Visit note: machine rental company, robot arm enquiry

They hire out automation by the week to small machine shops and packers. They want a six-axis collaborative robot arm for loading machines and moving boxes. They would take 2,000 a year. Their units come back dropped, dusty and splashed, after work by people who had an hour's training.

What they need:
- Payload 5 kg, gripper included, at a reach of 922 mm, and 180°/s on every axis.
- At least 140° of travel each way on every axis.
- Repeatability of ±0.05 mm, for loading chucks.
- No more than 25 kg, so that one person can lift it onto a stand.
- IP54, and no cable outside the arm. Snagged cables are their commonest repair.
- On a power cut or an emergency stop it must hold its load. The load can then push on the tool with 200 N, and nothing may break.
- A failed axis is changed at the depot by one technician with hand tools, within two hours.
- People near it must see its state from any side, and be able to guide it by hand from the tool end.

What it must fit:
- Their steel stands: four M8 threads on a 132 mm circle, and two 8 mm dowels on the same circle, midway between bolts. The top is solid plate, so the 9 mm supply cable has to leave sideways at the foot.
- Our present controller: 48 V, 310 W in ordinary work, 20 A for short peaks, with data in the same cable.
- Their grippers: tool face to ISO 9409-1-50-4-M6, and an eight-pin M12 socket with 24 V at 1.5 A.

Price: they will pay about €9,000 without the controller. For us that means building the arm for roughly €4,500. How and where we make it is open.

## Design

**What the shoulder has to hold**

I start at the shoulder, because everything further out hangs on it. I split the 922 mm into 425 for the upper arm, 395 for the forearm and 102 for the wrist. The tool face also stands 100 off the wrist's centre. In the worst pose it is therefore 820 + √(102² + 100²) = 963 mm from the shoulder, and the payload asks 5 × 9.81 × 0.963 = 47 N m. I estimate forearm and wrist at 6.2 kg, centred 0.8 m out (49 N m), and elbow and upper arm at 5.5 kg, centred 0.39 m out (21 N m). That makes about 117 N m.

For ±0.05 mm the reducer must have almost no play. A planetary gearbox with 3 arc minutes of backlash lets the tool wander 0.8 mm at 922 mm, so it is out. I take strain wave reducers of 100 to 1, with a crossed roller bearing built in. A motor at 3,000 rpm then gives 30 rpm, which is the 180°/s asked for.

**Two sizes of joint, three of each**

Six different joints would be lightest, but each would need its own castings and tools at 2,000 a year. One size throughout would be cheapest to tool. But a joint that suits the shoulder weighs about 4.6 kg against 1.5 kg for one that suits the wrist. Three of them in the wrist add 9.3 kg at about 0.85 m, or 78 N m, and take the shoulder to 195 N m. The small joint can't serve as elbow either: that axis holds about 49 N m, and the small reducer is used to 28 at its peak. So J1 to J3 are large and J4 to J6 small. Each size is made 6,000 times a year, and the cost aim settles it.

| | Large | Small |
|---|---|---|
| Reducer size | 25, high-torque | 14 |
| Mean / peak torque | 119 / 150 N m | 11 / 28 N m |
| Motor | 1.7 N m | 0.3 N m |
| Brake | 1.7 N m | 0.25 N m |
| Barrel | Ø116 | Ø78 |

At 70% efficiency the large motor gives 1.7 × 100 × 0.7 = 119 N m, only 2 more than my estimate for full stretch. The wrist's worst static load is about 9 N m with the payload centred at the tool face.

A wrist with three axes through one point would need nested shafts and its own gears. I offset the axes instead, so that J4 and J5 each carry the next housing by its side port: 55 + 47 = 102 mm per step. At the elbow the arms lie side by side. The upper arm stands 65 + 72 = 137 mm from J1's axis, and the forearm comes back by the same amount. When folded, the forearm's tube passes the upper arm's collars with 40 mm to spare.

**A joint that opens from one end**

Screws round the outside of each seam would be simple, but they collect dirt and catch sleeves. I drive the joint's main screws from the cap end. The output flange and reducer are screwed to the neighbouring link first, by twelve M4 on Ø102 or eight M3 on Ø64. The housing slides over the drive and is screwed to it through an inner shelf. At 4 kN a screw and a friction of 0.15, the large face carries 12 × 4,000 × 0.15 × 0.051 = 367 N m. The reducer's circular spline is held on Ø77 and carries only 277 at that preload, against up to 279 in a push, so its screws must be of class 12.9 and set tighter.

For the depot, a key hole for each output screw runs through gear plate, motor housing and shelf: Ø5 in the large joint, Ø3.4 in the small. The arm is laid on a bench first, because its links would drop when the brake lets go. With the cap off and the brake released, the joint is turned until holes and screws line up, and it comes off whole. The output screws are captive under the gear plate.

The housings are A356, cast in a permanent mould on a sand core. The hollow is wider than the port's opening and is crossed by the shelf, so steel cores couldn't be drawn and pressure die casting is out. The motor housing opens in straight draws, so it is pressure die cast in A380 and then turned. Output flanges are turned from 7075 and hard anodised, because their rim is the track of the seam seal. Rotor shafts are 42CrMo4, which can be hardened where the grease seal runs. Caps are moulded in translucent polycarbonate, cheap to replace when scuffed, over a foam gasket squeezed from 1 to 0.65 mm.

The brake is a spring-applied disc. A pin brake is lighter, but it lets the arm drop to its next stop.

**Wires through the middle**

Six wires run from board to board: drive rail, return, a steady rail for logic, a safe rail for the brakes, and a data pair. A stop cuts the drive and safe rails. The steady rail stays on, so the encoders keep counting and a gripper keeps its grip. The wires pass through a steel tube that turns with the output inside the hollow motor shaft, and they twist along it. The tube also carries the output's encoder ring back to the drive board, which reads motor and output from one face. The large tube's 14.5 mm bore passes a finished plug, so a lead can be tested before it goes in.

**Links and ends**

The upper arm is stock 6061 tube, Ø88.9 with a 3 mm wall. Stiffness chooses it: under the payload it adds 0.15 mm of sag at the tool, where a 60 × 3 tube would add 0.53. It is bonded over two turned flanges, whose screws lie outside the tube under elastic collars that slide back. The forearm is a Ø78 tube. A cast bend narrows from the elbow's Ø116 to meet it, one hollow piece where a bracket would need a cover.

The base is cast too. Its cable enters by an arched notch in the rim and is held by a bar, so a tug doesn't reach the plug. At the tool end, a translucent silicone ring between body and flange shows the lamps all round and seals that gap. Lamps on the drive boards light the six caps as well. Two buttons and the M12 socket sit in wells in the flange's side.

**Building it**

Reducer and motor are joined on the bench. Each drive is built on the link that its output is screwed to, then enters its housing and is screwed to it from the cap end; board, leads, gasket and cap follow. Upper arm and forearm are bonded beforehand in jigs that set length and twist.

**Against the visit note**

- Payload and reach: the reach is met, 425 + 395 + 102 = 922 mm. So is holding 5 kg there: friction in the gears helps to hold, so the motor gives at most 117 / 100 = 1.17 of its 1.7 N m. In a lift at full stretch 117 N m is under the reducer's mean of 140 and the joint's peak of 150, but it leaves the motor only 2 N m of its 119, and my estimated masses can err by more. Short lifts can draw on the peak, but a cycle of quick moves can't be spent wholly out there.
- Gripper length: met for holding and short lifts. At full stretch a load centred 100 mm ahead of the tool face takes the shoulder to 5 × 9.81 × 1.045 + 70 = 121 N m. That is over the 119 that its motor can lift with all the time, but under the joint's peak of 150, and holding it takes only 1.21 of the motor's 1.7 N m. The wrist comes to about 12.5 N m, over its mean of 11 and under its peak of 28; its mean over real cycles has to be worked out.
- Speed: 180°/s, met by ratio and motor speed. Lifting 5 kg at full stretch and full speed takes 117 × 3.14 / 0.7 = 525 W. The 20 A peak covers that, but 310 W doesn't, so long lifts there must run slower. Whether the buyer's work allows these limits at full stretch is to be asked.
- Travel: met for each axis by itself, ±160° at the elbow and ±175° elsewhere. In parts of that travel the arm can meet itself or the stand, so the controller sets the limits and must bar such poses. A safe end to the travel is missed: there are no hard stops, so a control fault could overtwist the wires. Chafed wires could let the steady rail hold the brakes open in a stop, so each joint needs a hard stop that bears a hit at full speed. As ±175° leaves only 10° of the turn for it, the stop takes some of the travel beyond the 140° asked for. Its place and its buffer have to be worked out. At full stretch the shoulder swings 5 × 0.963² + 6.2 × 0.8² + 5.5 × 0.39² = 9.4 kg m², so at full speed it brings ½ × 9.4 × 3.14² = 46 J. The motor's turning parts, about 0.9 kg at a mean radius of 20 mm, bring ½ × 0.9 × 0.02² × 314² = 18 J more. The shoulder's stop must therefore take at least 64 J, besides what motor and weight add while the buffer gives.
- Repeatability: to be tested.
- Mass: met as drawn, 22 kg. Whether the hard stops keep within the 3 kg left has to be worked out, and the shoulder's motor must carry their weight too.
- IP54: to be tested, as is the life of the twisting wires. So are the caps under cutting fluid, which can crack polycarbonate where screws load it.
- Drops: to be tested, above all on caps, castings and the reducers' bearings.
- No cable outside: met. Only the supply cable and an earth lead leave the arm at the foot, and the gripper's own lead at the tool end.
- Holding: met by the arm. The shoulder brake gives 1.7 × 100 = 170 N m against 117, and a wrist brake 25 against 9. A power cut also takes the gripper's 24 V, so the gripper must hold by itself. The buyer has yet to say whether theirs do.
- 200 N in a stop: met, as a rare shock. The tube sees at most 19 MPa. At full stretch the shoulder would see 200 × 0.963 + 70 = 263 N m, over the reducer's everyday peak of 204, and the same moment tilts J1's bearing, rated at about 258. The wrist would see 31 against 28. The brakes slip at about 170 and 25 N m, plus the gears' friction. That may limit this, and the tool then sinks while the push lasts. How far it sinks must be worked out, and how many such pushes the gears bear is to be tested. With the load centred 100 mm ahead of the tool face, the shoulder would even see 200 × 1.045 + 70 = 279 N m, and the wrist about 47. In a rare shock makers allow a gear more than its everyday peak: about 54 N m in size 14, enough for the wrist, but only 284 in the plain type of size 25, hardly more than the 279. J1 to J3 therefore have the high-torque type of that size, which is allowed about 369 N m and weighs the same. J1's bearing suffices, as its rollers would carry 2 × 279 / 0.086 = 6.5 kN against a static rating of about 36. So do the brakes: they hold the load itself, and their slip spares the gears.
- Changing an axis in two hours: hand tools suffice; the time is to be tested. A bent forearm is dearer, because bend, tube and J4 housing are bonded as one unit.
- State: met. The light ring shows it from all round the wrist, but someone who looks straight along the wrist's axis can't see the ring. The lit caps serve that side: those of J2 and J3 always face one way along the elbow's axis, and J4's faces the other. From square to that axis their rims show, 3.5 and 3 mm thick against the ring's 2.75.
- Hand guiding: to be tested. Two buttons call for it, but there is no force sensor, so the drives must feel the hand through motor currents and encoders.
- Stand and tool face: met. The base has four M8 bolts and two 8 mm dowel holes on 132 mm, and a 9.5 mm notch for the 9 mm cable. The flange has four M6 on 50 mm, a 63 mm boss and the M12 socket with 24 V at 1.5 A.
- Controller: not shown. The arm needs three separate 48 V rails, two of them cut in a stop. If our present controller and its cable lack them, they must be changed.
- Cost: not costed, so parts and work must be priced against the €4,500 before release. Two joint sizes, permanent moulds and stock tube serve it.

To the buyer: the model that follows doesn't have the hard stops yet, and they hold up its release.

design.py (build123d, millimetres) builds the pieces and their assembly, and ends with product, the parts list, where each made piece names the folder of its shop programs. Its other words: bodies: what moves as one, the first standing still; joins: how the copies of a body hold; joints: a tree, each at 0 in the pose drawn; couples: gears, screws, belts and cables; cables: drawn only; order: each copy with the way it comes from, and how far; show: about six seconds of the product at work; stands: false if it is held, hung or bolted down; mounted: what a wall, door or bench holds; yearly: how many are made in a year; spec: the ratings, loads, sizes and flows of such a product; drives: what moves each axis; tools: tool points with their payload. Part 1 of 3:

FILE: design.py
"""Six-axis collaborative arm: 5 kg payload, 922 mm reach, two sizes of joint."""
import functools
import math
from types import SimpleNamespace

from build123d import *


# ---------------------------------------------------------------- axes and pose
UPPER_ARM = 425  # J2 to J3
FOREARM = 395  # J3 to J4
FOREARM_OFFSET = 65  # elbow seam to the forearm's axis
TOOL_FACE = 100  # J5 to the tool face
POSE = (-5, 0, 65, -22, 96, 2)  # J1 to J6, each from the middle of its travel
TRAVEL = (175, 175, 160, 175, 175, 175)  # each way
SPEED = 180
RATIO = 100

# ---------------------------------------------------------------- shop sizes
PITCH = {2: 0.4, 2.5: 0.45, 3: 0.5, 4: 0.7, 6: 1, 10: 0.75, 12: 1, 14: 1}  # ISO metric; fine from M10
CLEARANCE_HOLE = {2: 2.4, 2.5: 2.9, 3: 3.4, 4: 4.5, 8: 9}
COUNTERBORE = {2: 4.2, 2.5: 5, 3: 6, 4: 7.5}
CAP_HEAD = {2: (3.8, 1.5), 2.5: (4.5, 2), 3: (5.5, 2.5), 4: (7, 3), 8: (13, 6)}  # ISO 4762: head, key
BUTTON_HEAD = {2.5: (4.7, 1.4, 1.5), 3: (5.7, 1.65, 2), 4: (7.6, 2.2, 2.5)}  # ISO 7380: head, height, key
LEAD_IN = 0.5  # chamfer on bores and spigots
EDGE = 0.3  # broken edge
SLIP = 0.05  # play of a pilot, off the spigot
CLOSE = 0.01  # play of the pilots that centre the wave generator in its gear, H6/h5
SNUG = 0.03  # play of the rotor shaft's tail in its encoder ring, and of a thin bearing in its bonded seat
TUBE_PRESS = 0.04  # interference of a cable tube in its flange
BOND = 0.06  # glue gap, on the diameter
BEARING_FIT = 0.005  # journals are k5
PIN_FIT, PIN_PLAY = 0.02, 0.1  # a dowel is pressed into a reamed hole, and slides into a drilled one
STOCK = 1.5  # on cast faces that are machined
SEAM = 0.5  # gap at a turning seam
TICK_D, TICK_DEPTH, TICK_LENGTH = 1.6, 0.5, 3.5  # zero marks at the seams
LINE_W, LINE_DEPTH = 0.5, 0.2  # fine lines round the tubes

# ---------------------------------------------------------------- joints: (J1 to J3, J4 to J6)
# A joint's origin lies in its seam; z runs along the axis toward the cap, x toward the side port.
JOINT_SIZES = dict(
    name=("Large", "Small"),
    # housing
    barrel=(116, 78),
    port_d=(115.6, 77.6),
    cross=(72, 55),  # seam to the port's axis
    port=(65, 47),  # axis to the port's face
    length=(134, 98),  # seam to the cap
    blend=(5, 5),
    wall=(4, 3.7),
    port_wall=(5, 4.5),
    port_plate=(12, 9),
    skirt_bore=(111.6, 72.6),
    shelf_t=(7, 4),  # inner flange that carries the drive
    shelf_pcd=(100, 63),
    shelf_n=(12, 8),
    shelf_angle=(24, 12.5),
    shelf_dowel=(4, 3),  # lets the drive into its housing one way only
    shelf_dowel_hole=(4.5, 3.2),  # drilled down beside the skirt, by a drill stout enough for that reach
    shelf_dowel_depth=(4.5, 7),  # blind in the large housing, to keep that drill short
    shelf_dowel_pcd=(101, 63),  # in the middle of the gear plate's rim
    shelf_dowel_length=(16, 12),
    shelf_dowel_angle=(136, 159),
    shelf_screw=(20, 12),
    shelf_notch=(10, 8),  # two of them let the leads of motor and brake through as the drive slides in
    lead_angle=(98, 80),
    # cap
    cap_t=(3.5, 3),
    cap_rim=(10, 8),
    cap_edge=(2, 1.5),
    cap_pcd=(106, 69),
    cap_screw=(8, 6),
    cap_stop=(5.6, 4.6),  # pads round the screws set the gasket's squeeze
    cap_boss=(9, 7),
    cap_boss_h=(12, 10),
    # face between a joint and the next link
    m=(4, 3),  # main screws
    m_small=(3, 2.5),  # screws of cap, brake and board
    face_pcd=(102, 64),
    face_n=(12, 8),
    face_grip=(7, 5),  # thread that the screws take up
    pilot=(86, 48),
    dowel_angle=(90, 80),
    dowel_length=(10, 8),
    dowel_in=(5.5, 4.5),
    # output flange and cable tube
    flange_t=(6, 4.5),
    register=(2.2, 1.6),  # height of the spigot that centres the reducer
    seam_seal=((110, 113, 3), (70, 74, 2.5)),
    hub=(50, 29),
    tube=(17, 10),
    tube_bore=(14.5, 8.5),
    # hat-type strain wave reducer, sizes 25 and 14
    gear_size=(25, 14),
    gear_od=(110, 70),
    gear_l=(34, 23.5),
    ring_l=(22, 15.5),  # brim and outer race
    brim=(3.3, 2.5),
    brim_bore=(90, 54),
    race=(86, 52),  # rollers' circle
    teeth_d=(63.5, 35.6),
    spline_od=(85, 50),
    spline_pcd=(77, 44),
    spline_screw=(12, 8),
    cam_l=(9, 7),
    cam_bore=(35, 16.5),
    cam_pcd=(42.5, 21.4),
    cam_m=(3, 2),
    cam_screw=(12, 8),
    cord=(1, 0.8),  # O-rings that keep the grease in, and their bores
    brim_ring=(92, 56),
    spline_ring=(67, 37),
    # gear plate
    plate_t=(7.5, 5.5),
    recess=(4, 3),  # depth of its two recesses
    seal=((50, 62, 5), (26, 34, 4)),
    key_hole=(5, 3.4),  # one for each output screw, up to the cap, so that a joint comes off whole
    key_angle=(8, 35),
    tie_m=(3, 2),  # screws that tie the motor housing to the gear plate
    tie_screw=(12, 8),
    tie_free=(4, 2),  # their threads start so far down in the plate, which leaves them a length to stretch
    tie_angle=(16, 24),
    # frameless motor and its housing
    stator=(85, 50),
    stack=(20, 10),
    end_turn=(6, 4),
    stator_rim=(2.2, 1.6),
    rotor=(56, 30),
    rotor_bore=(40, 22),
    magnet_over=(2, 1.5),
    rotor_ring=(3, 2),
    motor_od=(92, 56),
    motor_flange_t=(4.5, 3.5),
    end_wall=(3.5, 3),  # between the ribs
    end_rib=(7, 6),
    bearing=((30, 42, 7, 36), (15, 24, 5, 17.9)),  # bore, outside, width, outside of the inner ring
    rear_bearing=((30, 42, 7, 36), (20, 27, 4, 22.6)),
    tube_bearing=((17, 23, 4, 19.6), (10, 15, 4, 12.4)),
    spring_t=(1.5, 1.2),  # as fitted; free, it is twice as high
    groove_w=(0.8, 0.6),  # of the retaining rings that fix the rear bearing
    groove_depth=(0.5, 0.4),
    ring_wall=(2, 1.4),
    shaft_bore=(21.5, 11),
    tail_bore=(21.5, 13.5),
    tail=(29, 19),
    flats=(27, 17.5),
    # brake, encoders and board
    brake_od=(80, 55),
    brake_l=(14, 11),
    brake_pcd=(72, 49),
    brake_screw=(20, 16),
    brake_hub=(36, 24),
    brake_hub_l=(7, 5),
    motor_ring=(56, 42),
    motor_ring_bore=(46, 34),
    output_ring=(35, 30),
    output_track=(13.48, 11.24),  # radius between its master and its nonius track
    pillar=(14, 14),
    pillar_af=(5.5, 5),
    board_d=(92, 61),
    board_hole=(13.5, 9),
    rim_plug=(43, 27.5),  # axis to the mouths of the plugs at the rim
    centre_plug=(18, 12),
    clip_r=(50.5, 32.5),  # axis to the wires that run down to the port
    wire_bend=(7.5, 5.5),
    bundle=(4.4, 3.9),  # over the six wires of the bus
    bus_wire=(2.2, 1.5),
    phase_wire=(1.8, 1.3),
    lead_hole=(7, 5),
    lead_bush=(5.8, 4.2),  # its bore
)
BLEND_SUNK, BLEND_RUN_OUT, BLEND_TIP = 0.08, 0.6, 0.93  # how the blend meets the two cylinders
GASKET_T, GASKET_SET, GASKET_PLAY = 1, 0.65, 0.4  # closed-cell foam: free, squeezed, and round the cap's pads
CAP_DISH, CAP_LIP, CAP_LIP_H, CAP_LIP_ARC = 0.8, 1.5, 2.5, 50
CAP_SCREWS, CAP_ANGLE = 4, 45
PILOT_L, PILOT_DEPTH = 3, 5  # spigot and its bore
SHELF_DOWEL_OUT, TIE_SCREWS = 3, 2  # the dowel stands so far into the shelf
TIE_SUNK = 0.3  # the tie screws' heads lie below the face that seats on the shelf
STATOR_RING_GAP = 0.5  # under the stator clamp ring, so that the motor housing seats on its flange alone
LIP_GRIP = 0.2  # of the seam seal's lip on its track
CORD_SET, CORD_ROOM = 0.75, 1.3  # depth and width of an O-ring's groove, in cords
LAND, RING_PLAY = 1.5, 0.03  # metal on each side of the rear bearing; play of a retaining ring in its groove
TUBE_BEARING_SUNK = 5  # below the end of the rotor shaft, clear of the set screw
CAM_SCREWS, BRAKE_SCREWS, PILLAR_ANGLE, PILLAR_STUD = 4, 4, 45, 6
BOARD_T, BOARD_SCREW, SENSOR_GAP = 1.6, 6, 1.4  # the sensors are 0.9 high
RING_T, RING_HUB, RING_HUB_WALL, RING_LIP = 2, 4.5, 3.5, 1  # of the encoder rings
SET_SCREW_M, SET_SCREW_L, FLAT_ANGLE, ROTOR_POSE = 3, 4, 90, 20
MOTOR_ANGLE, BRAKE_ANGLE = 90, 270  # where their plugs stand
BRAKE_WIRE, CONTROL_WIRE, SIGNAL_WIRE, SENSOR_WIRE = 1.2, 1.1, 1.0, 0.8
BUSH_WALL, BUSH_L, BUSH_RIM, BUSH_SLIT = 0.6, 6, 1.5, 2  # split bush at the cable tube's lower mouth
GROMMET_RIM, GROMMET_LIP, GROMMET_WALL, GROMMET_L, GROMMET_SLIT = 0.8, 0.7, 1, 5.5, 0.1  # grips the wires in a board, and leads them into the turning tube
CLIP_T, CLIP_H = 0.5, 3.5  # holds the wires under the rim plug
RELIEF_W, RELIEF_TOP, RELIEF_R = 13, 6.5, 2  # cored behind the small joint's rim plug; its top is taken from the board's underside
SLEEVE_GRIP = 0.25  # oversize of the sleeve round the motor's leads
POCKET_DRAFT = 5  # in die-cast pockets

# Side-entry connectors: width, height, length when mated, places of the power pins (across) and of the others (across, up)
# Their pins are reflowed in the holes, and end inside the board. The wrist plug passes the small cable tube, and the bus plug the large one.
BUS_PLUG = SimpleNamespace(w=14, h=6, l=12, power=(-4.5, -1.2), signal=((2.2, 1.1), (2.2, -1.1), (4.4, 1.1), (4.4, -1.1)))
WRIST_PLUG = SimpleNamespace(w=8.5, h=6, l=10, power=(), signal=((-2.2, 1.1), (-2.2, -1.1), (0, 1.1), (0, -1.1), (2.2, 1.1), (2.2, -1.1)))
MOTOR_PLUG = SimpleNamespace(w=12, h=5, l=11, pitch=4, power=(4, 0, -4), signal=((2, 1.3), (-2, 1.3)))
BRAKE_PLUG = SimpleNamespace(w=6, h=4, l=8, pitch=2, power=(), signal=((1, 0), (-1, 0)))
PLUG_OUT, LATCH = 3.5, 1  # what stands out of the socket; length of the barb
PIN_ROW, POWER_PIN_HOLE = 2.5, 1.7  # the pins stand this far from the socket's back


def joint(column):
    """One size of joint, with the levels of its stack from the seam to the board."""
    s = SimpleNamespace(**{key: pair[column] for key, pair in JOINT_SIZES.items()})
    s.room = s.barrel - 2 * s.wall
    s.face_angle = 180 / s.face_n
    s.centre_connector = WRIST_PLUG if column else BUS_PLUG
    s.face_screw = s.flange_t + s.ring_l + s.face_grip
    s.z_ring = s.flange_t + s.ring_l
    s.z_spline = s.flange_t + s.gear_l
    s.z_cam = s.z_spline - s.cam_l
    s.z_front = s.z_cam - 1 - s.bearing[2]  # front bearing
    s.z_spring = s.z_front - s.spring_t
    s.z_tube = s.flange_t / 2 + 1
    s.z_relief = s.z_spline + LEAD_IN  # under the gear plate's rim the output screws have room to back out
    s.z_floor = s.z_spline + s.plate_t
    s.z_plate = s.z_floor + s.recess
    s.z_shelf = s.z_plate + s.motor_flange_t
    s.tie_counterbore = s.tie_m + TIE_SUNK
    s.z_stack = s.z_floor + 1 + s.end_turn
    s.z_rotor = s.z_stack - s.magnet_over
    s.z_rotor_end = s.z_stack + s.stack + s.magnet_over
    s.z_leads = s.z_stack + s.stack + (s.end_turn + 1.5) / 2
    s.z_roof = s.z_stack + s.stack + s.end_turn + 1.5
    s.z_rear = s.z_roof + LAND + s.groove_w  # rear bearing
    s.z_lip = s.z_rear + s.rear_bearing[2]
    s.z_brake = s.z_lip + LAND
    s.z_hub = s.z_brake + 0.5
    s.z_pillar = s.z_brake + s.brake_l
    s.z_board = s.z_pillar + s.pillar
    s.z_rings = s.z_board - SENSOR_GAP
    s.z_ring_hub = s.z_rings - RING_T - RING_HUB
    s.z_tail = s.z_ring_hub - 0.5 - RING_LIP
    s.z_tube_bearing = s.z_tail - TUBE_BEARING_SUNK - s.tube_bearing[2]
    s.z_cap = s.length + GASKET_SET
    s.cap_seat = s.cap_t - BUTTON_HEAD[s.m_small][1] - 0.1
    return s


LARGE, SMALL = joint(0), joint(1)

# ---------------------------------------------------------------- base
BASE_D, BASE_RIM, BASE_CONE, BASE_H = 149, 17, 64, 80
BASE_PCD, BASE_BOLTS, BASE_BOLT_M, BASE_BOLT_L = 132, 4, 8, 25
POCKET_R, POCKET_FLARE, POCKET_FLOOR, POCKET_LEAN = 6.3, 50, 16.5, 1.5
SPOT_FACE_D, SPOT_FACE_DEPTH = 15.5, 1  # takes a bare head or an ISO 7092 washer
STAND_Z = BASE_BOLT_L - POCKET_FLOOR + SPOT_FACE_DEPTH  # the top of the user's steel stand, above the tips of the bolts that go into it
NOTCH_W, NOTCH_H, NOTCH_ANGLE = 9.5, 14, -135  # way in for the supply cable, 9 across
NOTCH_RISE = 0.125  # its roof rises toward the supply socket's axis
CLAMP_R, CLAMP_Z, CLAMP_L, CLAMP_W, CLAMP_T, CLAMP_PLAY = 64.5, 7, 28.5, 8.5, 3.04, 1  # a bar presses the cable into the notch
CLAMP_SPAN, CLAMP_M, CLAMP_SCREW = 19, 3, 10
EARTH_ANGLE, EARTH_Z, EARTH_M, EARTH_L, EARTH_WASHER = -116, 8, 4, 8, (4.3, 9, 0.8)
BASE_TICK_ANGLE = -90
BASE_DOWEL_D, BASE_DOWEL_DEPTH, BASE_DOWEL_ANGLE = 8, 10, -45
BASE_ROOM, BASE_NECK, BASE_LEDGE, BASE_DRAFT = 109, 101, 40, 2
BASE_THROAT = 93  # the hollow narrows with the cone, so that the wall stays thick enough to feed the roof as it freezes
CLOSING_D, CLOSING_T, CLOSING_SCREWS, CLOSING_M, CLOSING_L = 105, 1.9, 3, 3, 8
CLOSING_PCD, CLOSING_ANGLE, CLOSING_BOSS = 92, 90, 10  # the screws stand on ribs, clear of the wall for the tap's chuck
INLET_HOLE, INLET_FLANGE, INLET_BODY, INLET_IN = 20, 26, 19, 14  # angled M17 socket with an M20 x 1.5 neck
INLET_MOUTH, INLET_REACH, INLET_DROP, INLET_OFFSET = 17, 20, 27, 34  # it faces the notch, and leaves 68 for a plug 21 across

# ---------------------------------------------------------------- upper arm
ARM_D = 88.9
ARM_WALL, ARM_SEAT = 3, 84
ARM_LINES = (124,)  # from the shoulder end
ARM_FLANGE_D, ARM_FLANGE_T, ARM_FLANGE_BORE, ARM_SCREW = 110, 5, 76, 12
LAP = 25  # length of the bonded joints
COLLAR_D, COLLAR_BAND, COLLAR_H, COLLAR_TIP, COLLAR_GRIP = 115, 11, 26, 93, 1.8
BEAD, BEAD_H = 0.8, 1.5  # the collar's bead snaps under the flange's rim
ARM_TUBE_L = UPPER_ARM - 2 * (LARGE.port + ARM_FLANGE_T)

# ---------------------------------------------------------------- forearm
FORE_D = 78
FORE_WALL, FORE_SEAT, FORE_SPIGOT_BORE = 3, 73.2, 65
BEND_END = 75  # J3 to the end of the bend
BEND_WALL = 4
BEND_TICK_ANGLE = 0
BEND_ROWS = ((0, 58, 0), (10, 57.8, 0), (20, 57, 0.5), (30, 55.6, 1.4), (40, 53.3, 2.6), (50, 50, 3.5), (60, 45.8, 3.6), (70, 42, 2.5), (80, 39.7, 0.9), (90, 39, 0))  # angle, radius, outward set
FORE_LINES = (72, 104)  # from the wrist end
FORE_TUBE_L = FOREARM - SMALL.port - BEND_END
WRIST_FLANGE_L, WRIST_FLANGE_BORE, WRIST_SCREW = 20, 54, 25

# ---------------------------------------------------------------- tool end; z runs from the seam to the tool face
TOOL_L = TOOL_FACE - SMALL.cross
TOOL_BODY_L, LIGHT_RING_L, TOOL_BOSS_H = 13, 2.75, 6.5
LIGHT_RING_FREE, LIGHT_RING_D = 3.3, 77.6  # the ring is the seal too; squeezed, it swells flush
TOOL_BOSS, TOOL_RECESS, TOOL_RECESS_DEPTH = 63, 31.5, 6.5  # ISO 9409-1-50-4-M6
TOOL_PCD, TOOL_HOLES, TOOL_M, TOOL_THREAD = 50, 4, 6, 8  # ISO 9409-1-50-4-M6
TOOL_DOWEL_D, TOOL_DOWEL_DEPTH, TOOL_DOWEL_ANGLE = 6, 7, 135  # ISO 9409-1-50-4-M6
TOOL_SCREW_PCD, TOOL_SCREWS, TOOL_SCREW_M, TOOL_SCREW_L, TOOL_SCREW_GRIP, TOOL_SCREW_ANGLE = 69, 8, 2.5, 25, 5, 22.5
TOOL_FLOOR, TOOL_SPIGOT, TOOL_ROOM, TOOL_ROOF, WINDOW_W, WINDOW_H = 11.5, 74, 62, 32, 5.6, 4
TOOL_PIN_D, TOOL_PIN_L, TOOL_PIN_ANGLE = 2.5, 6, 12  # clocks the flange on the body
BUTTON_ANGLES, SOCKET_ANGLE, FITTING_Z = (135, 225), 315, 24.5
BUTTON_M, BUTTON_WELL, BUTTON_SEAT, BUTTON_RIM, FITTING_TAIL = 10, 13.5, 36.3, 13, 25.3  # the tail is where the leads leave
SOCKET_M, SOCKET_WELL, SOCKET_SEAT, SOCKET_RIM, SOCKET_RIM_H, SOCKET_L = 14, 15.5, 37.3, 15.2, 1, 9  # threaded sleeve; its rim lies flush
MOUTH_M, MOUTH_DEPTH, INSERT_D, CONTACT_PCD = 12, 8, 8.1, 5.5  # IEC 61076-2-101, M12 A-coded
TOOL_BOARD_D, TOOL_BOARD_PCD, TOOL_BOARD_ANGLE, TOOL_BOARD_SCREWS, TOOL_BOARD_SCREW = 61, 54, 67.5, 4, 6
NYLON_WASHER = (2.7, 6, 0.5)
TOOL_BUS_ANGLE, LEAD_PLUG_R, LEAD_PLUG_T, LEAD_PLUG_H, BUTTON_PLUG_W, IO_PLUG_W = 45, 19, 3.5, 5, 5, 12
LOOP_RADII, LOOP_Z = (16, 13.5, 11), 28  # the leads of buttons and socket lie in a turn under the roof
TOOL_BOARD_Z = TOOL_FLOOR + NYLON_WASHER[2]
TOOL_SHOULDER = TOOL_L - TOOL_BOSS_H
TOOL_SCREW_Z = TOOL_FLOOR - TOOL_SCREW_GRIP + TOOL_SCREW_L

UP = (Align.CENTER, Align.CENTER, Align.MIN)
DOWN = (Align.CENTER, Align.CENTER, Align.MAX)
FLIP = Rot(180, 0, 0)


# ================================================================ features
def chamfered(corners):
    """Points (r, z) of a half section from its corners (r, z) or (r, z, chamfer)."""
    points = []
    for k, (r, z, *size) in enumerate(corners):
        for near in (corners[k - 1], corners[(k + 1) % len(corners)]) if size else ():
            share = size[0] / math.dist((r, z), near[:2])
            points.append((r + (near[0] - r) * share, z + (near[1] - z) * share))
        if not size:
            points.append((r, z))
    return points


def half_section(corners):
    return Plane.XZ * Face(Wire.make_polygon([(r, z, 0) for r, z in chamfered(corners)]))


def ring_section(bore, outside, z0, z1, edge=EDGE):
    return [(bore / 2, z0, edge), (outside / 2, z0, edge), (outside / 2, z1, edge), (bore / 2, z1, edge)]


def band(r0, r1, z0, z1):
    return half_section([(r0, z0), (r1, z0), (r1, z1), (r0, z1)])


def turned(corners):
    with BuildPart() as part:
        revolve(half_section(corners), Axis.Z)
    return part.part


def polar(r, angle):
    return r * math.cos(math.radians(angle)), r * math.sin(math.radians(angle))


def circle_of(pcd, count, start=0, z=0):
    """Places on a bolt circle."""
    return [Pos(*polar(pcd / 2, start + 360 * k / count), z) for k in range(count)]


def radial(r, angle, z):
    """A place on a cylinder, with its z pointing outward."""
    return Rot(0, 0, angle) * Pos(r, 0, z) * Rot(0, 90, 0)


def thread_depth(m, grip):
    return round(grip + 1.6 * PITCH[m], 1)


def drill_depth(m, grip):
    return round(grip + 3.2 * PITCH[m], 1)


def drill(places, d, depth):
    with Locations(*places):
        Cylinder(d / 2, depth, align=DOWN, mode=Mode.SUBTRACT)


def tap(places, m, grip):
    """Blind tapped holes for screws that go in by grip."""
    drill(places, m, thread_depth(m, grip))
    drill(places, m - PITCH[m], drill_depth(m, grip))


def tick_place(d, angle):
    return Pos(*polar((d + TICK_D) / 2 - TICK_DEPTH, angle), 0)


def face_holes(s, z=0):
    return circle_of(s.face_pcd, s.face_n, s.face_angle, z)


def shelf_holes(s, z):
    return circle_of(s.shelf_pcd, s.shelf_n, s.shelf_angle, z)


def cap_holes(s, z):
    return circle_of(s.cap_pcd, CAP_SCREWS, CAP_ANGLE, z)


def dowel_place(s, z=0):
    return Pos(*polar(s.face_pcd / 2, s.dowel_angle), z)


def shelf_dowel_place(s, z):
    return Pos(*polar(s.shelf_dowel_pcd / 2, s.shelf_dowel_angle), z)


def key_holes(s, z):
    return circle_of(s.face_pcd, s.face_n, s.key_angle, z)


def tie_holes(s, z):
    return circle_of(s.shelf_pcd, TIE_SCREWS, s.tie_angle, z)


def joint_face(s, face):
    """Pilot bore, tapped holes and dowel hole that take a joint's output; the z of face points out of the metal."""
    with Locations(face):
        Cylinder(s.pilot / 2, PILOT_DEPTH, align=DOWN, mode=Mode.SUBTRACT)
        Cone(s.pilot / 2, s.pilot / 2 + LEAD_IN, LEAD_IN, align=DOWN, mode=Mode.SUBTRACT)
    tap([face * p for p in face_holes(s)], s.m, s.face_grip)
    drill([face * dowel_place(s)], s.m - PIN_FIT, s.dowel_in + 1)


def port_of(s):
    return Location(Plane((s.port, 0, s.cross), x_dir=(0, 0, 1), z_dir=(1, 0, 0)))


# ================================================================ housings and caps
def blend_section(s, angle):
    """A cut across the blend of barrel and port, at an angle round the port. The blend widens toward the flanks, and runs out there."""
    r, (cos, sin) = s.barrel / 2, polar(1, angle)
    sunk = BLEND_SUNK + BLEND_RUN_OUT * cos ** 60
    off_port, off_barrel = Vector(0, cos, sin), Vector(polar(1, 90 * math.asin(BLEND_TIP * cos) / math.asin(BLEND_TIP)))
    start = off_port * (s.port_d / 2 - sunk) + (math.sqrt((r + s.blend) ** 2 - (s.port_d / 2 * cos) ** 2), 0, s.cross)
    end = off_barrel * (r - sunk) + (0, 0, s.cross + (s.port_d / 2 + s.blend - 1) * sin)
    across, inside = (end - start).cross(off_port + off_barrel), (start + end) / 2 - (off_port + off_barrel) * 2 * s.wall
    tangents = [off.cross(across).normalized() for off in (off_port, off_barrel)]
    return Face(Wire([Edge.make_spline([start, end], tangents), Edge.make_line(end, inside), Edge.make_line(inside, start)]))


def housing_skin(s, stock=0):
    """Barrel and side port with their blend, and stock on the three end faces."""
    blends = [[blend_section(s, side * angle) for angle in range(2, 179, 4)] for side in (1, -1)]
    with BuildPart() as skin:
        with Locations((0, 0, -20)):
            Cylinder(s.barrel / 2, s.length + 40, align=UP, rotation=(0, 0, 180))
        with BuildSketch(Plane.YZ):
            with Locations((0, s.cross)):
                Circle(s.port_d / 2)
        extrude(amount=s.port + 20)
        for sections in blends:
            loft(sections)
        split(bisect_by=Plane.YZ.offset(s.port + stock), keep=Keep.BOTTOM)
        split(bisect_by=Plane.XY.offset(SEAM - stock), keep=Keep.TOP)
        split(bisect_by=Plane.XY.offset(s.length + stock), keep=Keep.BOTTOM)
    return skin.part


def plug_relief(s):
    """Carries the port's hollow on toward the cap, so that the rim plug can be drawn with its wires while the board is in place."""
    with BuildPart() as relief:
        with Locations((0, 0, s.cross)):
            Box(s.port - s.port_plate, RELIEF_W, s.z_board + RELIEF_TOP - s.cross, align=(Align.MIN, Align.CENTER, Align.MIN))
        fillet(relief.edges(), RELIEF_R)
    return relief.part


def housing_room(s, past=20):
    """The cored hollow, which runs past the three openings."""
    with BuildPart() as room:
        with Locations((0, 0, -past)):
            Cylinder(s.room / 2, s.length + 2 * past, align=UP, rotation=(0, 0, 180))
        with Locations(port_of(s) * Pos(0, 0, -s.port)):
            Cylinder(s.barrel / 2 - s.port_wall, s.port - s.port_plate, align=UP)
            Cylinder(s.pilot / 2 - STOCK, s.port + past, align=UP)
        if s is SMALL:
            add(plug_relief(s))
        with BuildSketch(Plane.XY.offset(s.z_shelf - STOCK)):  # shelf, tied to the port by a web
            with Locations((s.port - PILOT_DEPTH - 1, 0)):
                Rectangle(2 * s.barrel, s.barrel, align=(Align.MAX, Align.CENTER))
            Circle(s.motor_od / 2 - STOCK, mode=Mode.SUBTRACT)
            with PolarLocations(s.room / 2 - LEAD_IN - s.shelf_notch, 2, s.lead_angle):
                RectangleRounded(2 * s.shelf_notch, s.shelf_notch, 2, mode=Mode.SUBTRACT)
        extrude(amount=STOCK + s.shelf_t + 1, mode=Mode.SUBTRACT)
        drill(cap_holes(s, s.length + STOCK + 1), s.cap_boss, s.cap_boss_h + STOCK + 1)
    return room.part


def make_housing(s):
    skin, room = housing_skin(s), housing_room(s)
    z_heads = s.z_shelf + s.shelf_t
    with BuildPart() as housing:
        add(skin)
        add(room, mode=Mode.SUBTRACT)
        skirt, seat, seal, z_seal = s.skirt_bore / 2, s.motor_od / 2, s.seam_seal[1] / 2, SEAM + s.seam_seal[2]
        revolve(half_section([(0, SEAM), (seal + EDGE, SEAM), (seal, SEAM + EDGE), (seal, z_seal), (skirt, z_seal), (skirt, s.z_shelf), (seat + LEAD_IN, s.z_shelf),
                              (seat, s.z_shelf + LEAD_IN), (seat, z_heads + 2), (0, z_heads + 2)]), Axis.Z, mode=Mode.SUBTRACT)
        drill(key_holes(s, z_heads + 1), s.key_hole, s.shelf_t + 1)
        drill(shelf_holes(s, z_heads + 2), COUNTERBORE[s.m], 2)
        drill(shelf_holes(s, z_heads), CLEARANCE_HOLE[s.m], s.shelf_t)
        drill([shelf_dowel_place(s, s.z_shelf) * FLIP], s.shelf_dowel_hole, s.shelf_dowel_depth)
        tap(cap_holes(s, s.length), s.m_small, s.cap_screw - s.cap_seat - GASKET_SET)
        joint_face(s, port_of(s))
        drill([Pos(0, 0, SEAM + TICK_LENGTH) * tick_place(s.barrel, 180), port_of(s) * tick_place(s.port_d, 270)], TICK_D, TICK_LENGTH)
    return housing.part


def make_cap(s):
    rim = s.barrel / 2 - s.cap_rim
    lip = s.room / 2 - 0.5
    with BuildPart() as cap:
        revolve(half_section([(0, 0), (s.barrel / 2, 0), (s.barrel / 2 - 0.1, s.cap_t), (rim, s.cap_t), (rim - CAP_DISH, s.cap_t - CAP_DISH), (0, s.cap_t - CAP_DISH)]), Axis.Z)
        fillet(cap.edges().filter_by(GeomType.CIRCLE).group_by(Axis.Z)[-1].sort_by(SortBy.RADIUS)[-1], s.cap_edge)
        for k in range(CAP_SCREWS):  # lips between the screws centre the cap
            section = half_section([(lip - CAP_LIP, 0), (lip - CAP_LIP + 0.1, -CAP_LIP_H), (lip - 0.3, -CAP_LIP_H), (lip, 0)])
            revolve(section.rotate(Axis.Z, 360 * k / CAP_SCREWS - CAP_LIP_ARC / 2), Axis.Z, CAP_LIP_ARC)
        with Locations(*cap_holes(s, 0)):
            Cylinder(s.cap_stop / 2, GASKET_SET, align=DOWN)
        drill(cap_holes(s, s.cap_t), BUTTON_HEAD[s.m_small][0] + 0.4, s.cap_t - s.cap_seat)
        drill(cap_holes(s, s.cap_t), CLEARANCE_HOLE[s.m_small], s.cap_t + GASKET_SET)
    return cap.part


def make_gasket(s):
    with BuildPart() as gasket:
        with BuildSketch() as sheet:
            Circle(s.barrel / 2)
            Circle(s.room / 2, mode=Mode.SUBTRACT)
            with Locations(*cap_holes(s, 0)):
                Circle((s.barrel - s.cap_pcd) / 2 - 0.1)
                Circle((s.cap_stop + GASKET_PLAY) / 2, mode=Mode.SUBTRACT)
            fillet([v for v in sheet.vertices() if abs(math.hypot(v.X, v.Y) - s.room / 2) < 0.01 and abs(v.Y) > 1], 1)
        extrude(amount=GASKET_T)
    return gasket.part


# ================================================================ made pieces of a drive
def output_flange_section(s):
    """Its rim is the seam seal's track."""
    outside, spigot, register = s.seam_seal[0] / 2, (s.pilot - SLIP) / 2, (s.brim_bore - CLOSE) / 2
    top, seat, tube = s.z_front + s.bearing[2], s.bearing[1] / 2, (s.tube - CLOSE - TUBE_PRESS) / 2
    mouth, dish = s.tube_bore / 2, s.z_tube - 1.5
    return [(spigot - 4, -PILOT_L, EDGE), (spigot, -PILOT_L, LEAD_IN), (spigot, 0), (outside, 0, EDGE), (outside, s.flange_t, LEAD_IN), (register, s.flange_t),
            (register, s.flange_t + s.register, EDGE), (s.hub / 2, s.flange_t + s.register), (s.hub / 2, top, EDGE), (seat, top, LEAD_IN), (seat, s.z_spring),
            (tube, s.z_spring, LEAD_IN), (tube, s.z_tube), (mouth, s.z_tube), (mouth, dish, LEAD_IN), (spigot - 4, dish)]


def make_output_flange(s):
    with BuildPart() as flange:
        revolve(half_section(output_flange_section(s)), Axis.Z)
        drill(face_holes(s, s.flange_t), CLEARANCE_HOLE[s.m], s.flange_t)
        drill([dowel_place(s, s.flange_t)], s.m + PIN_PLAY, s.flange_t)
    return flange.part


def cable_tube_section(s):
    return ring_section(s.tube_bore, s.tube - CLOSE, s.z_tube, s.z_rings - RING_LIP)


def make_cable_tube(s):
    return turned(cable_tube_section(s))


def journals(s):
    """Radii of the ground faces: front journal, seat of the wave generator, seal track, rear journal, tail."""
    return (s.bearing[0] + BEARING_FIT) / 2, (s.cam_bore - CLOSE / 2) / 2, s.seal[0] / 2, (s.rear_bearing[0] + BEARING_FIT) / 2, (s.tail - SNUG) / 2


def rotor_shaft_section(s):
    (front, cam, collar, rear, tail), seat, bore = journals(s), (s.rotor_bore - BOND) / 2, s.shaft_bore / 2
    z_step, abutment, housing = s.z_rotor_end + s.rotor_ring + LEAD_IN, s.rear_bearing[3] / 2 - 0.3, (s.tube_bearing[1] + SNUG) / 2
    shoulder = [(seat, z_step, LEAD_IN), (abutment, z_step), (abutment, s.z_rear)] if abutment < seat else [(seat, s.z_rear, EDGE)]
    hollow = [(s.tail_bore / 2, s.z_tube_bearing), (s.tail_bore / 2, s.z_spline), (bore, s.z_spline)] if s.tail_bore > s.shaft_bore else [(bore, s.z_tube_bearing)]
    return [(bore, s.z_front, EDGE), (front, s.z_front, LEAD_IN), (front, s.z_cam - 1), (cam, s.z_cam - 1, EDGE), (cam, s.z_spline), (collar, s.z_spline, EDGE),
            (collar, s.z_rotor, LEAD_IN), (seat, s.z_rotor), *shoulder, (rear, s.z_rear), (rear, s.z_hub), (tail, s.z_hub), (tail, s.z_tail, EDGE),
            (housing, s.z_tail, EDGE), (housing, s.z_tube_bearing), *hollow]


def shaft_groove(s):
    return s.rear_bearing[0] / 2 - s.groove_depth


def housing_groove(s):
    return s.rear_bearing[1] / 2 + s.groove_depth


def cam_holes(s, z):
    return circle_of(s.cam_pcd, CAM_SCREWS, 0, z)


def cam_grip(s):
    return s.cam_screw - s.cam_l + s.cam_m


def make_rotor_shaft(s):
    with BuildPart() as shaft:
        revolve(half_section(rotor_shaft_section(s)), Axis.Z)
        revolve(band(shaft_groove(s), s.rotor_bore, s.z_lip, s.z_lip + s.groove_w), Axis.Z, mode=Mode.SUBTRACT)
        with Locations(*[Rot(0, 0, a) * Pos(0, s.flats / 2, s.z_hub) for a in (0, 180)]):  # flats drive the brake's hub and the encoder ring
            Box(s.tail, s.tail, s.z_tail - s.z_hub, align=(Align.CENTER, Align.MIN, Align.MIN), mode=Mode.SUBTRACT)
        tap([p * FLIP for p in cam_holes(s, s.z_spline)], s.cam_m, cam_grip(s))
    return shaft.part


def gear_plate_section(s):
    outside, spline, motor, seal, lip = s.gear_od / 2, (s.spline_od + CLOSE) / 2, s.motor_od / 2, s.seal[1] / 2, s.seal[0] / 2 + 1.5
    low, z_seal, register = s.z_spline - s.recess, s.z_spline + LEAD_IN + s.seal[2], (s.face_pcd - CAP_HEAD[s.m][0] - 1.5) / 2
    return [(spline, low, LEAD_IN), (register, low, EDGE), (register, s.z_relief), (outside, s.z_relief, LEAD_IN), (outside, s.z_plate, LEAD_IN), (motor, s.z_plate, LEAD_IN),
            (motor, s.z_floor), (lip, s.z_floor, EDGE), (lip, z_seal), (seal, z_seal), (seal, s.z_spline, LEAD_IN), (spline, s.z_spline)]


def spline_holes(s, z):
    return circle_of(s.spline_pcd, s.face_n, 0, z)


def make_gear_plate(s):
    through = s.z_plate - s.z_relief
    with BuildPart() as plate:
        revolve(half_section(gear_plate_section(s)), Axis.Z)
        drill(spline_holes(s, s.z_floor), CLEARANCE_HOLE[s.m], s.plate_t)
        drill(spline_holes(s, s.z_floor), COUNTERBORE[s.m], s.m)
        drill(shelf_holes(s, s.z_plate), s.m, through)
        drill([shelf_dowel_place(s, s.z_plate)], s.shelf_dowel - PIN_FIT, through)
        drill(key_holes(s, s.z_plate), s.key_hole, through)
        drill(tie_holes(s, s.z_plate), s.tie_m, through)
        drill(tie_holes(s, s.z_plate), CLEARANCE_HOLE[s.tie_m], s.tie_free)
    return plate.part


def motor_housing_section(s):
    bore, pilot, outside = (s.stator + BOND) / 2, (s.motor_od - CLOSE) / 2, s.gear_od / 2
    nose, shoulder, z_land, land = s.z_floor + 0.3, s.stator / 2 - s.stator_rim + 0.8, s.z_shelf + s.shelf_t + 2, (s.motor_od - SLIP) / 2
    seat, lip = s.rear_bearing[1] / 2, housing_groove(s) - s.ring_wall
    return [(bore, nose, LEAD_IN), (pilot, nose, LEAD_IN), (pilot, s.z_plate), (outside, s.z_plate, EDGE), (outside, s.z_shelf, LEAD_IN), (land, s.z_shelf), (land, z_land),
            (land - 0.5, z_land + 2), (land - 0.5, s.z_brake, 1), (lip, s.z_brake, EDGE), (lip, s.z_lip), (seat, s.z_lip), (seat, s.z_roof, LEAD_IN), (shoulder, s.z_roof),
            (shoulder, s.z_stack + s.stack), (bore, s.z_stack + s.stack)]


def brake_holes(s, z):
    return circle_of(s.brake_pcd, BRAKE_SCREWS, 0, z)


def pillar_holes(s, z):
    return circle_of(s.brake_pcd, BRAKE_SCREWS, PILLAR_ANGLE, z)


def lead_place(s):
    return radial(s.motor_od / 2, s.lead_angle, s.z_leads)


def end_pockets(s):
    """Cored pockets in the end wall; they leave the bearing's boss, and a rib for each of the brake's screws."""
    with BuildPart() as pockets:
        with BuildSketch(Plane.XY.offset(s.z_roof - 1)) as sectors:
            Circle(s.stator / 2 - s.stator_rim - 0.5)
            Circle(s.rear_bearing[1] / 2 + s.end_wall - 0.5, mode=Mode.SUBTRACT)
            with PolarLocations(0, BRAKE_SCREWS):
                Rectangle(s.stator, s.end_rib - 0.5, align=(Align.MIN, Align.CENTER), mode=Mode.SUBTRACT)
            fillet(sectors.vertices(), 2.5)
        extrude(amount=s.z_brake - s.end_wall - s.z_roof + 1, taper=POCKET_DRAFT)
        fillet(pockets.edges().group_by(Axis.Z)[-1], 1)
    return pockets.part


def make_motor_housing(s):
    pockets = end_pockets(s)
    with BuildPart() as housing:
        revolve(half_section(motor_housing_section(s)), Axis.Z)
        revolve(band(0, housing_groove(s), s.z_rear - s.groove_w, s.z_rear), Axis.Z, mode=Mode.SUBTRACT)
        add(pockets, mode=Mode.SUBTRACT)
        drill(shelf_holes(s, s.z_shelf), CLEARANCE_HOLE[s.m], s.motor_flange_t)
        drill([shelf_dowel_place(s, s.z_shelf)], s.shelf_dowel + PIN_PLAY, s.motor_flange_t)
        drill(key_holes(s, s.z_shelf), s.key_hole, s.motor_flange_t)
        drill(tie_holes(s, s.z_shelf), CLEARANCE_HOLE[s.tie_m], s.motor_flange_t)
        drill(tie_holes(s, s.z_shelf), COUNTERBORE[s.tie_m], s.tie_counterbore)
        tap(brake_holes(s, s.z_brake), s.m_small, s.brake_screw - s.brake_l)
        drill([lead_place(s)], s.lead_hole, 7)
    return housing.part


def stator_ring_section(s):
    return ring_section(s.stator - 2 * s.stator_rim + 0.6, s.stator - SLIP, s.z_floor + STATOR_RING_GAP, s.z_stack)


def make_stator_ring(s):
    return turned(stator_ring_section(s))


def rotor_ring_section(s):
    return ring_section(s.rotor_bore, s.seal[0], s.z_rotor_end, s.z_rotor_end + s.rotor_ring)


def make_rotor_ring(s):
    return turned(rotor_ring_section(s))


def round_board(d, hole, screws, m, pin_holes=()):
    """The bare board, with the holes for its screws and for the power pins of its sockets."""
    with BuildPart() as board:
        with BuildSketch():
            Circle(d / 2)
            Circle(hole / 2, mode=Mode.SUBTRACT)
            with Locations(*screws):
                Circle(m / 2 + 0.1, mode=Mode.SUBTRACT)
        extrude(amount=BOARD_T)
        for place in pin_holes:
            drill([place], POWER_PIN_HOLE, BOARD_T)
    return board.part


def make_drive_board(s):
    places = plug_places(s)
    sockets = (places["rim"], BUS_PLUG), (places["centre"], s.centre_connector), (places["motor"], MOTOR_PLUG)
    return round_board(s.board_d, s.board_hole, pillar_holes(s, 0), s.m_small, [place * Pos(PIN_ROW - c.l, y, 0) for place, c in sockets for y in c.power])


def plug_places(s):
    """Mouths of the plugs on a drive board; x is the way that the wires leave."""
    return dict(rim=Pos(s.rim_plug, 0, BOARD_T), centre=Pos(-s.centre_plug, 0, BOARD_T),
                motor=Rot(0, 0, MOTOR_ANGLE) * Pos(s.rim_plug, 0, BOARD_T), brake=Rot(0, 0, BRAKE_ANGLE) * Pos(s.rim_plug, 0, BOARD_T))


# ================================================================ bought pieces of a drive
# Teeth, rollers, balls and the waves of the spring are left out, and the wave generator is round
def cord_groove(s, bore, z, side):
    """An O-ring's groove, on that side of the face at z."""
    return band(bore / 2, bore / 2 + CORD_ROOM * s.cord, z, z + side * CORD_SET * s.cord)


def make_o_ring(bore, cord):
    with BuildPart() as ring:
        Torus((bore + cord) / 2, cord / 2)
    return ring.part


def make_flexspline(s):
    z, cup = s.flange_t, s.teeth_d / 2 - 0.2
    with BuildPart() as hat:
        revolve(half_section([(s.brim_bore / 2, z, EDGE), (s.gear_od / 2, z, EDGE), (s.gear_od / 2, z + s.brim), (cup, z + s.brim, 1), (cup, s.z_spline - 1), (cup - 0.5, s.z_spline - 1),
                              (cup - 0.5, z + s.brim - 0.5, 1.2), (s.brim_bore / 2, z + s.brim - 0.5)]), Axis.Z)
        revolve(cord_groove(s, s.brim_ring, z, 1), Axis.Z, mode=Mode.SUBTRACT)
        drill(face_holes(s, z + s.brim), CLEARANCE_HOLE[s.m], s.brim)
    return hat.part


def race_vee(s, r):
    """The rollers' track, from its lower to its upper edge."""
    middle = (s.flange_t + s.brim + s.z_ring) / 2 + 0.5
    return [(r, middle - s.m), (r - s.m, middle), (r, middle + s.m)]


def make_outer_race(s):
    low, r = s.flange_t + s.brim, s.race / 2 + 0.1
    with BuildPart() as race:
        revolve(half_section([(r, low), *race_vee(s, r), (r, s.z_ring), (s.gear_od / 2, s.z_ring, EDGE), (s.gear_od / 2, low)]), Axis.Z)
        drill(face_holes(s, s.z_ring), CLEARANCE_HOLE[s.m], s.ring_l)
    return race.part


def make_inner_race(s):
    low, r, bore = s.flange_t + s.brim + 1.5, s.race / 2 - 0.1, s.teeth_d / 2 + 1.2
    return turned([(bore, low, 1), (r, low), *race_vee(s, r), (r, s.z_ring), (bore, s.z_ring)])


def make_circular_spline(s):
    with BuildPart() as spline:
        revolve(half_section(ring_section(s.teeth_d, s.spline_od, s.z_ring, s.z_spline)), Axis.Z)
        revolve(cord_groove(s, s.spline_ring, s.z_spline, -1), Axis.Z, mode=Mode.SUBTRACT)
        drill(spline_holes(s, s.z_spline), s.m, s.z_spline - s.z_ring)
    return spline.part


def make_wave_generator(s):
    outside, ball = s.teeth_d / 2 - 0.8, 0.07 * s.teeth_d
    with BuildPart() as cam:
        revolve(half_section(ring_section(s.cam_bore, 2 * outside, s.z_cam, s.z_spline, LEAD_IN)), Axis.Z)
        for z in (s.z_cam - 1, s.z_spline - 1):  # gap between the races of the flexible bearing
            revolve(half_section(ring_section(2 * (outside - 1 - ball), 2 * (outside - 1), z, z + 2)), Axis.Z, mode=Mode.SUBTRACT)
        drill([p * FLIP for p in cam_holes(s, s.z_cam)], CLEARANCE_HOLE[s.cam_m], s.cam_l)
        drill([p * FLIP for p in cam_holes(s, s.z_cam)], COUNTERBORE[s.cam_m], s.cam_m)
    return cam.part


def make_stator(s):
    with BuildPart() as stack:
        revolve(half_section(ring_section(s.rotor + 1, s.stator, s.z_stack, s.z_stack + s.stack)), Axis.Z)
        with Locations((0, 0, s.z_stack)):
            with PolarLocations(s.rotor / 2 + 0.5, 18):
                Box(2.4, 1.2, s.stack, align=UP, mode=Mode.SUBTRACT)  # slot mouths
    return stack.part


def make_windings(s):
    inner, outer, top = s.rotor / 2 + 1.8, s.stator / 2 - s.stator_rim, s.z_stack + s.stack
    with BuildPart() as windings:
        for z, end in ((s.z_stack, s.z_stack - s.end_turn), (top, top + s.end_turn)):
            revolve(half_section([(inner, z), (outer, z), (outer, end, 1), (inner, end, 1)]), Axis.Z)
    return windings.part

def make_rotor(s):
    with BuildPart() as rotor:
        revolve(half_section(ring_section(s.rotor_bore, s.rotor, s.z_rotor, s.z_rotor_end, LEAD_IN)), Axis.Z)
        with Locations((0, 0, s.z_rotor)):
            with PolarLocations(s.rotor / 2, 20):
                Box(4, 0.5, s.z_rotor_end - s.z_rotor, align=UP, mode=Mode.SUBTRACT)  # between the magnets
    return rotor.part


def ball_track(width, r):
    """The balls' track, from its lower to its upper edge."""
    middle = width / 2
    return [(r, middle - 0.7), (r - 0.7, middle), (r, middle + 0.7)]


def make_bearing_inner_ring(sizes):
    bore, _, width, split = sizes
    return turned([(bore / 2, 0, EDGE), (split / 2, 0), *ball_track(width, split / 2), (split / 2, width), (bore / 2, width, EDGE)])


def make_bearing_outer_ring(sizes):
    _, outside, width, split = sizes
    r = split / 2 + 0.05
    return turned([(r, 0), (outside / 2, 0, EDGE), (outside / 2, width, EDGE), (r, width), *ball_track(width, r)[::-1]])


def make_shaft_ring(s):
    return make_washer(2 * shaft_groove(s), 2 * (shaft_groove(s) + s.ring_wall), s.groove_w - RING_PLAY)


def make_housing_ring(s):
    return make_washer(2 * (housing_groove(s) - s.ring_wall), 2 * housing_groove(s), s.groove_w - RING_PLAY)


def make_wave_spring(s):
    inner, outer = s.bearing[1] / 2 - 2, s.bearing[1] / 2 - 0.3
    return turned([(inner, 0), (outer, 0), (outer, s.spring_t), (inner, s.spring_t)])


def make_shaft_seal(s):
    lip, outside, width = s.seal[0] / 2, s.seal[1] / 2, s.seal[2]
    return turned([(outside, 0), (outside, width, EDGE), (lip + 0.6, width), (lip, 1.4), (lip, 1), (lip + 0.6, 0.4), (lip + 1.6, 0.4), (lip + 1.6, width - 1.2), (outside - 1.2, width - 1.2), (outside - 1.2, 0)])


def make_seam_seal(s):
    """Its lip points outward, against dust and spray."""
    track, outside, width = s.seam_seal[0] / 2, s.seam_seal[1] / 2, s.seam_seal[2]
    lip = track - LIP_GRIP
    return turned([(outside, 0), (outside, width, EDGE), (track + 0.4, width), (lip, 0.9), (lip, 0.6), (track + 0.2, 0.6), (track + 0.8, width - 0.8), (outside - 0.4, width - 0.8), (outside - 0.4, 0)])


def brake_disc_levels(s):
    return s.z_brake + 1.6, s.z_brake + 1.6 + s.brake_l / 6


def make_brake(s):
    bore, chamber, outside = s.brake_hub / 2 + 1, s.brake_pcd / 2 - s.m_small, s.brake_od / 2
    low, high = brake_disc_levels(s)
    with BuildPart() as brake:
        revolve(half_section([(bore, s.z_brake), (outside, s.z_brake, EDGE), (outside, s.z_pillar, EDGE), (bore, s.z_pillar, EDGE), (bore, high + 0.1), (chamber, high + 0.1), (chamber, low - 0.1), (bore, low - 0.1)]), Axis.Z)
        for z in (low, high + s.brake_l / 8):  # friction plate and armature
            revolve(half_section(ring_section(s.brake_od - 1.2, s.brake_od + 2, z, z + 0.5, 0.1)), Axis.Z, mode=Mode.SUBTRACT)
        drill(brake_holes(s, s.z_pillar), CLEARANCE_HOLE[s.m_small], s.brake_l)
        drill(pillar_holes(s, s.z_pillar), s.m_small, PILLAR_STUD + 1)
    return brake.part


def make_brake_disc(s):
    # The disc floats on the teeth of its hub, and is drawn in one with it
    low, high = brake_disc_levels(s)
    hub, disc, top = s.brake_hub / 2, s.brake_pcd / 2 - s.m_small - 0.5, s.z_hub + s.brake_hub_l
    with BuildPart() as rotor:
        revolve(half_section([(0, s.z_hub), (hub, s.z_hub), (hub, low), (disc, low), (disc, high), (hub, high), (hub, top), (0, top)]), Axis.Z)
        with BuildSketch(Plane.XY.offset(s.z_hub)):
            Circle((s.tail + SLIP) / 2)
            Rectangle(2 * s.tail, s.flats + SLIP, mode=Mode.INTERSECT)
        extrude(amount=s.brake_hub_l, mode=Mode.SUBTRACT)
        with Locations((0, 0, s.z_hub)):
            Cone(s.tail / 2 + 0.2, s.flats / 2, LEAD_IN, align=UP, mode=Mode.SUBTRACT)
    return rotor.part


def set_screw_places(s):
    """Where the tips of the set screws bear: on a flat of the rotor shaft, and on the cable tube."""
    return [radial(s.flats / 2, FLAT_ANGLE, s.z_tail - RING_HUB / 2), radial((s.tube - CLOSE) / 2, FLAT_ANGLE, s.z_ring_hub + RING_HUB / 2)]


def set_screw_holes(s):
    """The mouths of their threads, in the hubs of the motor's ring and of the output's."""
    hubs = s.brake_hub - s.flats, 2 * RING_HUB_WALL + CLOSE
    return [place * Pos(0, 0, hub / 2) for place, hub in zip(set_screw_places(s), hubs)]


def make_motor_encoder_ring(s):
    """A cup on the end of the rotor shaft. A hole in its wall lets a key through to the output ring's screw."""
    bore, hub, outside, well, lip = s.tail / 2, s.brake_hub / 2, s.motor_ring / 2, s.motor_ring_bore / 2, s.tube_bearing[1] / 2
    low, floor, under = s.z_hub + s.brake_hub_l + SLIP, s.z_tail + RING_LIP, s.z_rings - RING_T
    with BuildPart() as ring:
        revolve(half_section([(bore, low, EDGE), (hub, low), (hub, s.z_tail), (well + 1.2, s.z_tail, EDGE), (well + 1.2, under), (outside, under), (outside, s.z_rings),
                              (well, s.z_rings), (well, floor), (lip, floor), (lip, s.z_tail), (bore, s.z_tail)]), Axis.Z)
        drill(set_screw_holes(s)[:1], SET_SCREW_M, RING_HUB)
        drill([radial(outside, FLAT_ANGLE, s.z_ring_hub + RING_HUB / 2)], CLEARANCE_HOLE[SET_SCREW_M], outside - well + 1)
    return ring.part


def make_output_encoder_ring(s):
    """Its lip rests on the end of the cable tube, and covers the steel's edge."""
    bore, hub, outside, under, end = s.tube / 2, s.tube / 2 + RING_HUB_WALL, s.output_ring / 2, s.z_rings - RING_T, s.z_rings - RING_LIP
    with BuildPart() as ring:
        revolve(half_section([(bore, s.z_ring_hub, EDGE), (hub, s.z_ring_hub), (hub, under), (outside, under), (outside, s.z_rings), (s.tube_bore / 2, s.z_rings, LEAD_IN),
                              (s.tube_bore / 2, end), (bore, end)]), Axis.Z)
        drill(set_screw_holes(s)[1:], SET_SCREW_M, RING_HUB)
    return ring.part


def make_grommet(s):
    bore, sleeve, neck, rim, top = s.bundle / 2, s.bundle / 2 + GROMMET_WALL, s.board_hole / 2, s.board_hole / 2 + GROMMET_RIM, BOARD_T + GROMMET_LIP
    with BuildPart() as grommet:
        revolve(half_section([(bore, -GROMMET_L), (sleeve, -GROMMET_L, LEAD_IN), (sleeve, -GROMMET_LIP), (rim, -GROMMET_LIP, LEAD_IN), (rim, 0), (neck, 0), (neck, BOARD_T),
                              (rim, BOARD_T), (rim, top, EDGE), (bore, top, 1)]), Axis.Z)
        Box(s.board_hole, GROMMET_SLIT, 4 * GROMMET_L, align=(Align.MIN, Align.CENTER, Align.CENTER), mode=Mode.SUBTRACT)
    return grommet.part


def make_cable_clip(s):
    """Its eye lies under the brake's first screw."""
    reach, width = s.clip_r - s.brake_pcd / 2, CAP_HEAD[s.m_small][0]
    with BuildPart() as clip:
        with BuildSketch():
            SlotCenterPoint((reach / 2, 0), (reach, 0), width - 0.5)
        extrude(amount=CLIP_T)
        with Locations((reach, 0, 0)):
            Cylinder(LARGE.bundle / 2 + CLIP_T, CLIP_H, align=UP)
        drill([Pos(reach, 0, CLIP_H)], LARGE.bundle, CLIP_H)
        drill([Pos(0, 0, CLIP_T)], CLEARANCE_HOLE[s.m_small], CLIP_T)
    return clip.part


def brake_screw_places(s):
    first, *others = brake_holes(s, s.z_pillar)
    return [first * Pos(0, 0, CLIP_T), *others]


def make_cable_bush(s):
    outside, z = s.tube_bore / 2, s.z_tube - 1.5
    bore = outside - BUSH_WALL
    barb = [(outside, s.z_tube), (outside + EDGE, s.z_tube), (outside, s.z_tube + EDGE)]  # catches behind the output flange's lip
    with BuildPart() as bush:
        revolve(half_section([(bore, z - 1, LEAD_IN), (outside + BUSH_RIM, z - 1, EDGE), (outside + BUSH_RIM, z), (outside, z), *barb, (outside, z + BUSH_L, EDGE), (bore, z + BUSH_L)]), Axis.Z)
        Box(s.tube, BUSH_SLIT, 4 * BUSH_L, align=(Align.MIN, Align.CENTER, Align.CENTER), mode=Mode.SUBTRACT)
    return bush.part


def make_lead_bush(s):
    return turned(ring_section(s.lead_bush, s.lead_hole + SLEEVE_GRIP, s.stator / 2 - s.stator_rim + 0.6 - s.motor_od / 2, -0.7, 0.1))


def make_pillar(s):
    with BuildPart() as pillar:
        with BuildSketch():
            RegularPolygon(s.pillar_af / 2, 6, major_radius=False)
        extrude(amount=s.pillar)
        Cylinder(s.m_small / 2, PILLAR_STUD, align=DOWN)
        drill([Pos(0, 0, s.pillar)], s.m_small, PILLAR_STUD)
    return pillar.part


def plug_section(c, width, height):
    """Round at both sides, so that a plug passes the cable tube and the hole in a board."""
    with BuildSketch(Plane.YZ.offset(-PLUG_OUT)) as section:
        with Locations((0, c.h / 2)):
            SlotOverall(width, height)
    return section.sketch


def plug_nose(c, play):
    """The part of a plug that goes into its socket, with its key and its latch."""
    extrude(plug_section(c, c.w - 2 + play, c.h - 2 + play), PLUG_OUT + 2 - c.l, mode=Mode.SUBTRACT if play else Mode.ADD)
    with Locations((-PLUG_OUT, c.w / 5, c.h - 1)):
        Box(c.l - PLUG_OUT - 2, 1 + play, 1, align=(Align.MAX, Align.CENTER, Align.CENTER), mode=Mode.SUBTRACT if play else Mode.ADD)
    with Locations((-PLUG_OUT - 1.5, -c.w / 8, c.h - 1)):
        Box(LATCH + play, 2 * LATCH + play, 2 if play else 1.2, mode=Mode.SUBTRACT if play else Mode.ADD)


def make_socket(c):
    with BuildPart() as socket:
        with Locations((-PLUG_OUT, 0, 0)):
            Box(c.l - PLUG_OUT, c.w, c.h, align=(Align.MAX, Align.CENTER, Align.MIN))
        plug_nose(c, 0.1)
    return socket.part


def make_plug(c):
    with BuildPart() as plug:
        extrude(plug_section(c, c.w - 1.5, c.h - 0.6), PLUG_OUT)
        plug_nose(c, 0)
    return plug.part


# ================================================================ base
INLET_PLACE = Rot(0, 0, NOTCH_ANGLE) * Pos(-INLET_OFFSET, 0, 0)
CLAMP_PLACE = Rot(0, 0, NOTCH_ANGLE) * Pos(CLAMP_R, 0, CLAMP_Z) * FLIP


def taper(height):
    return height * math.tan(math.radians(BASE_DRAFT))


def base_outline():
    return [(BASE_D / 2, 0, LEAD_IN), (BASE_D / 2, BASE_RIM), (LARGE.barrel / 2, BASE_CONE), (LARGE.barrel / 2, BASE_H, EDGE)]


def closing_holes(z):
    return circle_of(CLOSING_PCD, CLOSING_SCREWS, CLOSING_ANGLE, z)


def base_room(stock=0):
    """The cast hollow, with the ledge and ribs for the closing plate. The ribs end flush with the hole in the roof, so that the core draws."""
    roof, ledge, hole = BASE_H - LARGE.port_plate, BASE_LEDGE - stock, LARGE.pilot / 2 - STOCK
    with BuildPart() as room:
        revolve(half_section([(0, -5), (BASE_ROOM / 2 + taper(5), -5), (BASE_ROOM / 2 - taper(ledge), ledge), (BASE_NECK / 2 + taper(stock), ledge),
                              (BASE_THROAT / 2, roof, 2), (0, roof)]), Axis.Z)
        with BuildSketch(Plane.XY.offset(ledge)):
            with PolarLocations((CLOSING_PCD + CLOSING_BOSS) / 2, CLOSING_SCREWS, CLOSING_ANGLE):
                SlotCenterToCenter(CLOSING_BOSS, CLOSING_BOSS - 2 * taper(stock))
        extrude(amount=roof - ledge + 1, taper=-BASE_DRAFT, mode=Mode.SUBTRACT)
        Cone(hole + taper(roof), hole - taper(17), roof + 17, align=UP)
    return room.part


def base_bolts(z):
    return circle_of(BASE_PCD, BASE_BOLTS, 0, z)


def base_dowels():
    return circle_of(BASE_PCD, 2, BASE_DOWEL_ANGLE)


def clamp_holes(z):
    return circle_of(CLAMP_SPAN, 2, 90, z)


def bolt_pockets():
    apex, run = BASE_PCD / 2 - POCKET_R / math.sin(math.radians(POCKET_FLARE)), 25
    spread = run * math.tan(math.radians(POCKET_FLARE))
    with BuildSketch() as pocket:
        Polygon((apex, 0), (apex + run, -spread), (apex + run, spread), align=None)
        fillet(pocket.vertices().sort_by(Axis.X)[0], POCKET_R)
    with BuildPart() as pockets:
        with BuildSketch(Plane.XY.offset(POCKET_FLOOR)):
            with PolarLocations(0, BASE_BOLTS):
                add(pocket.sketch)
        extrude(amount=BASE_H - POCKET_FLOOR + 5, taper=-POCKET_LEAN)
    return pockets.part
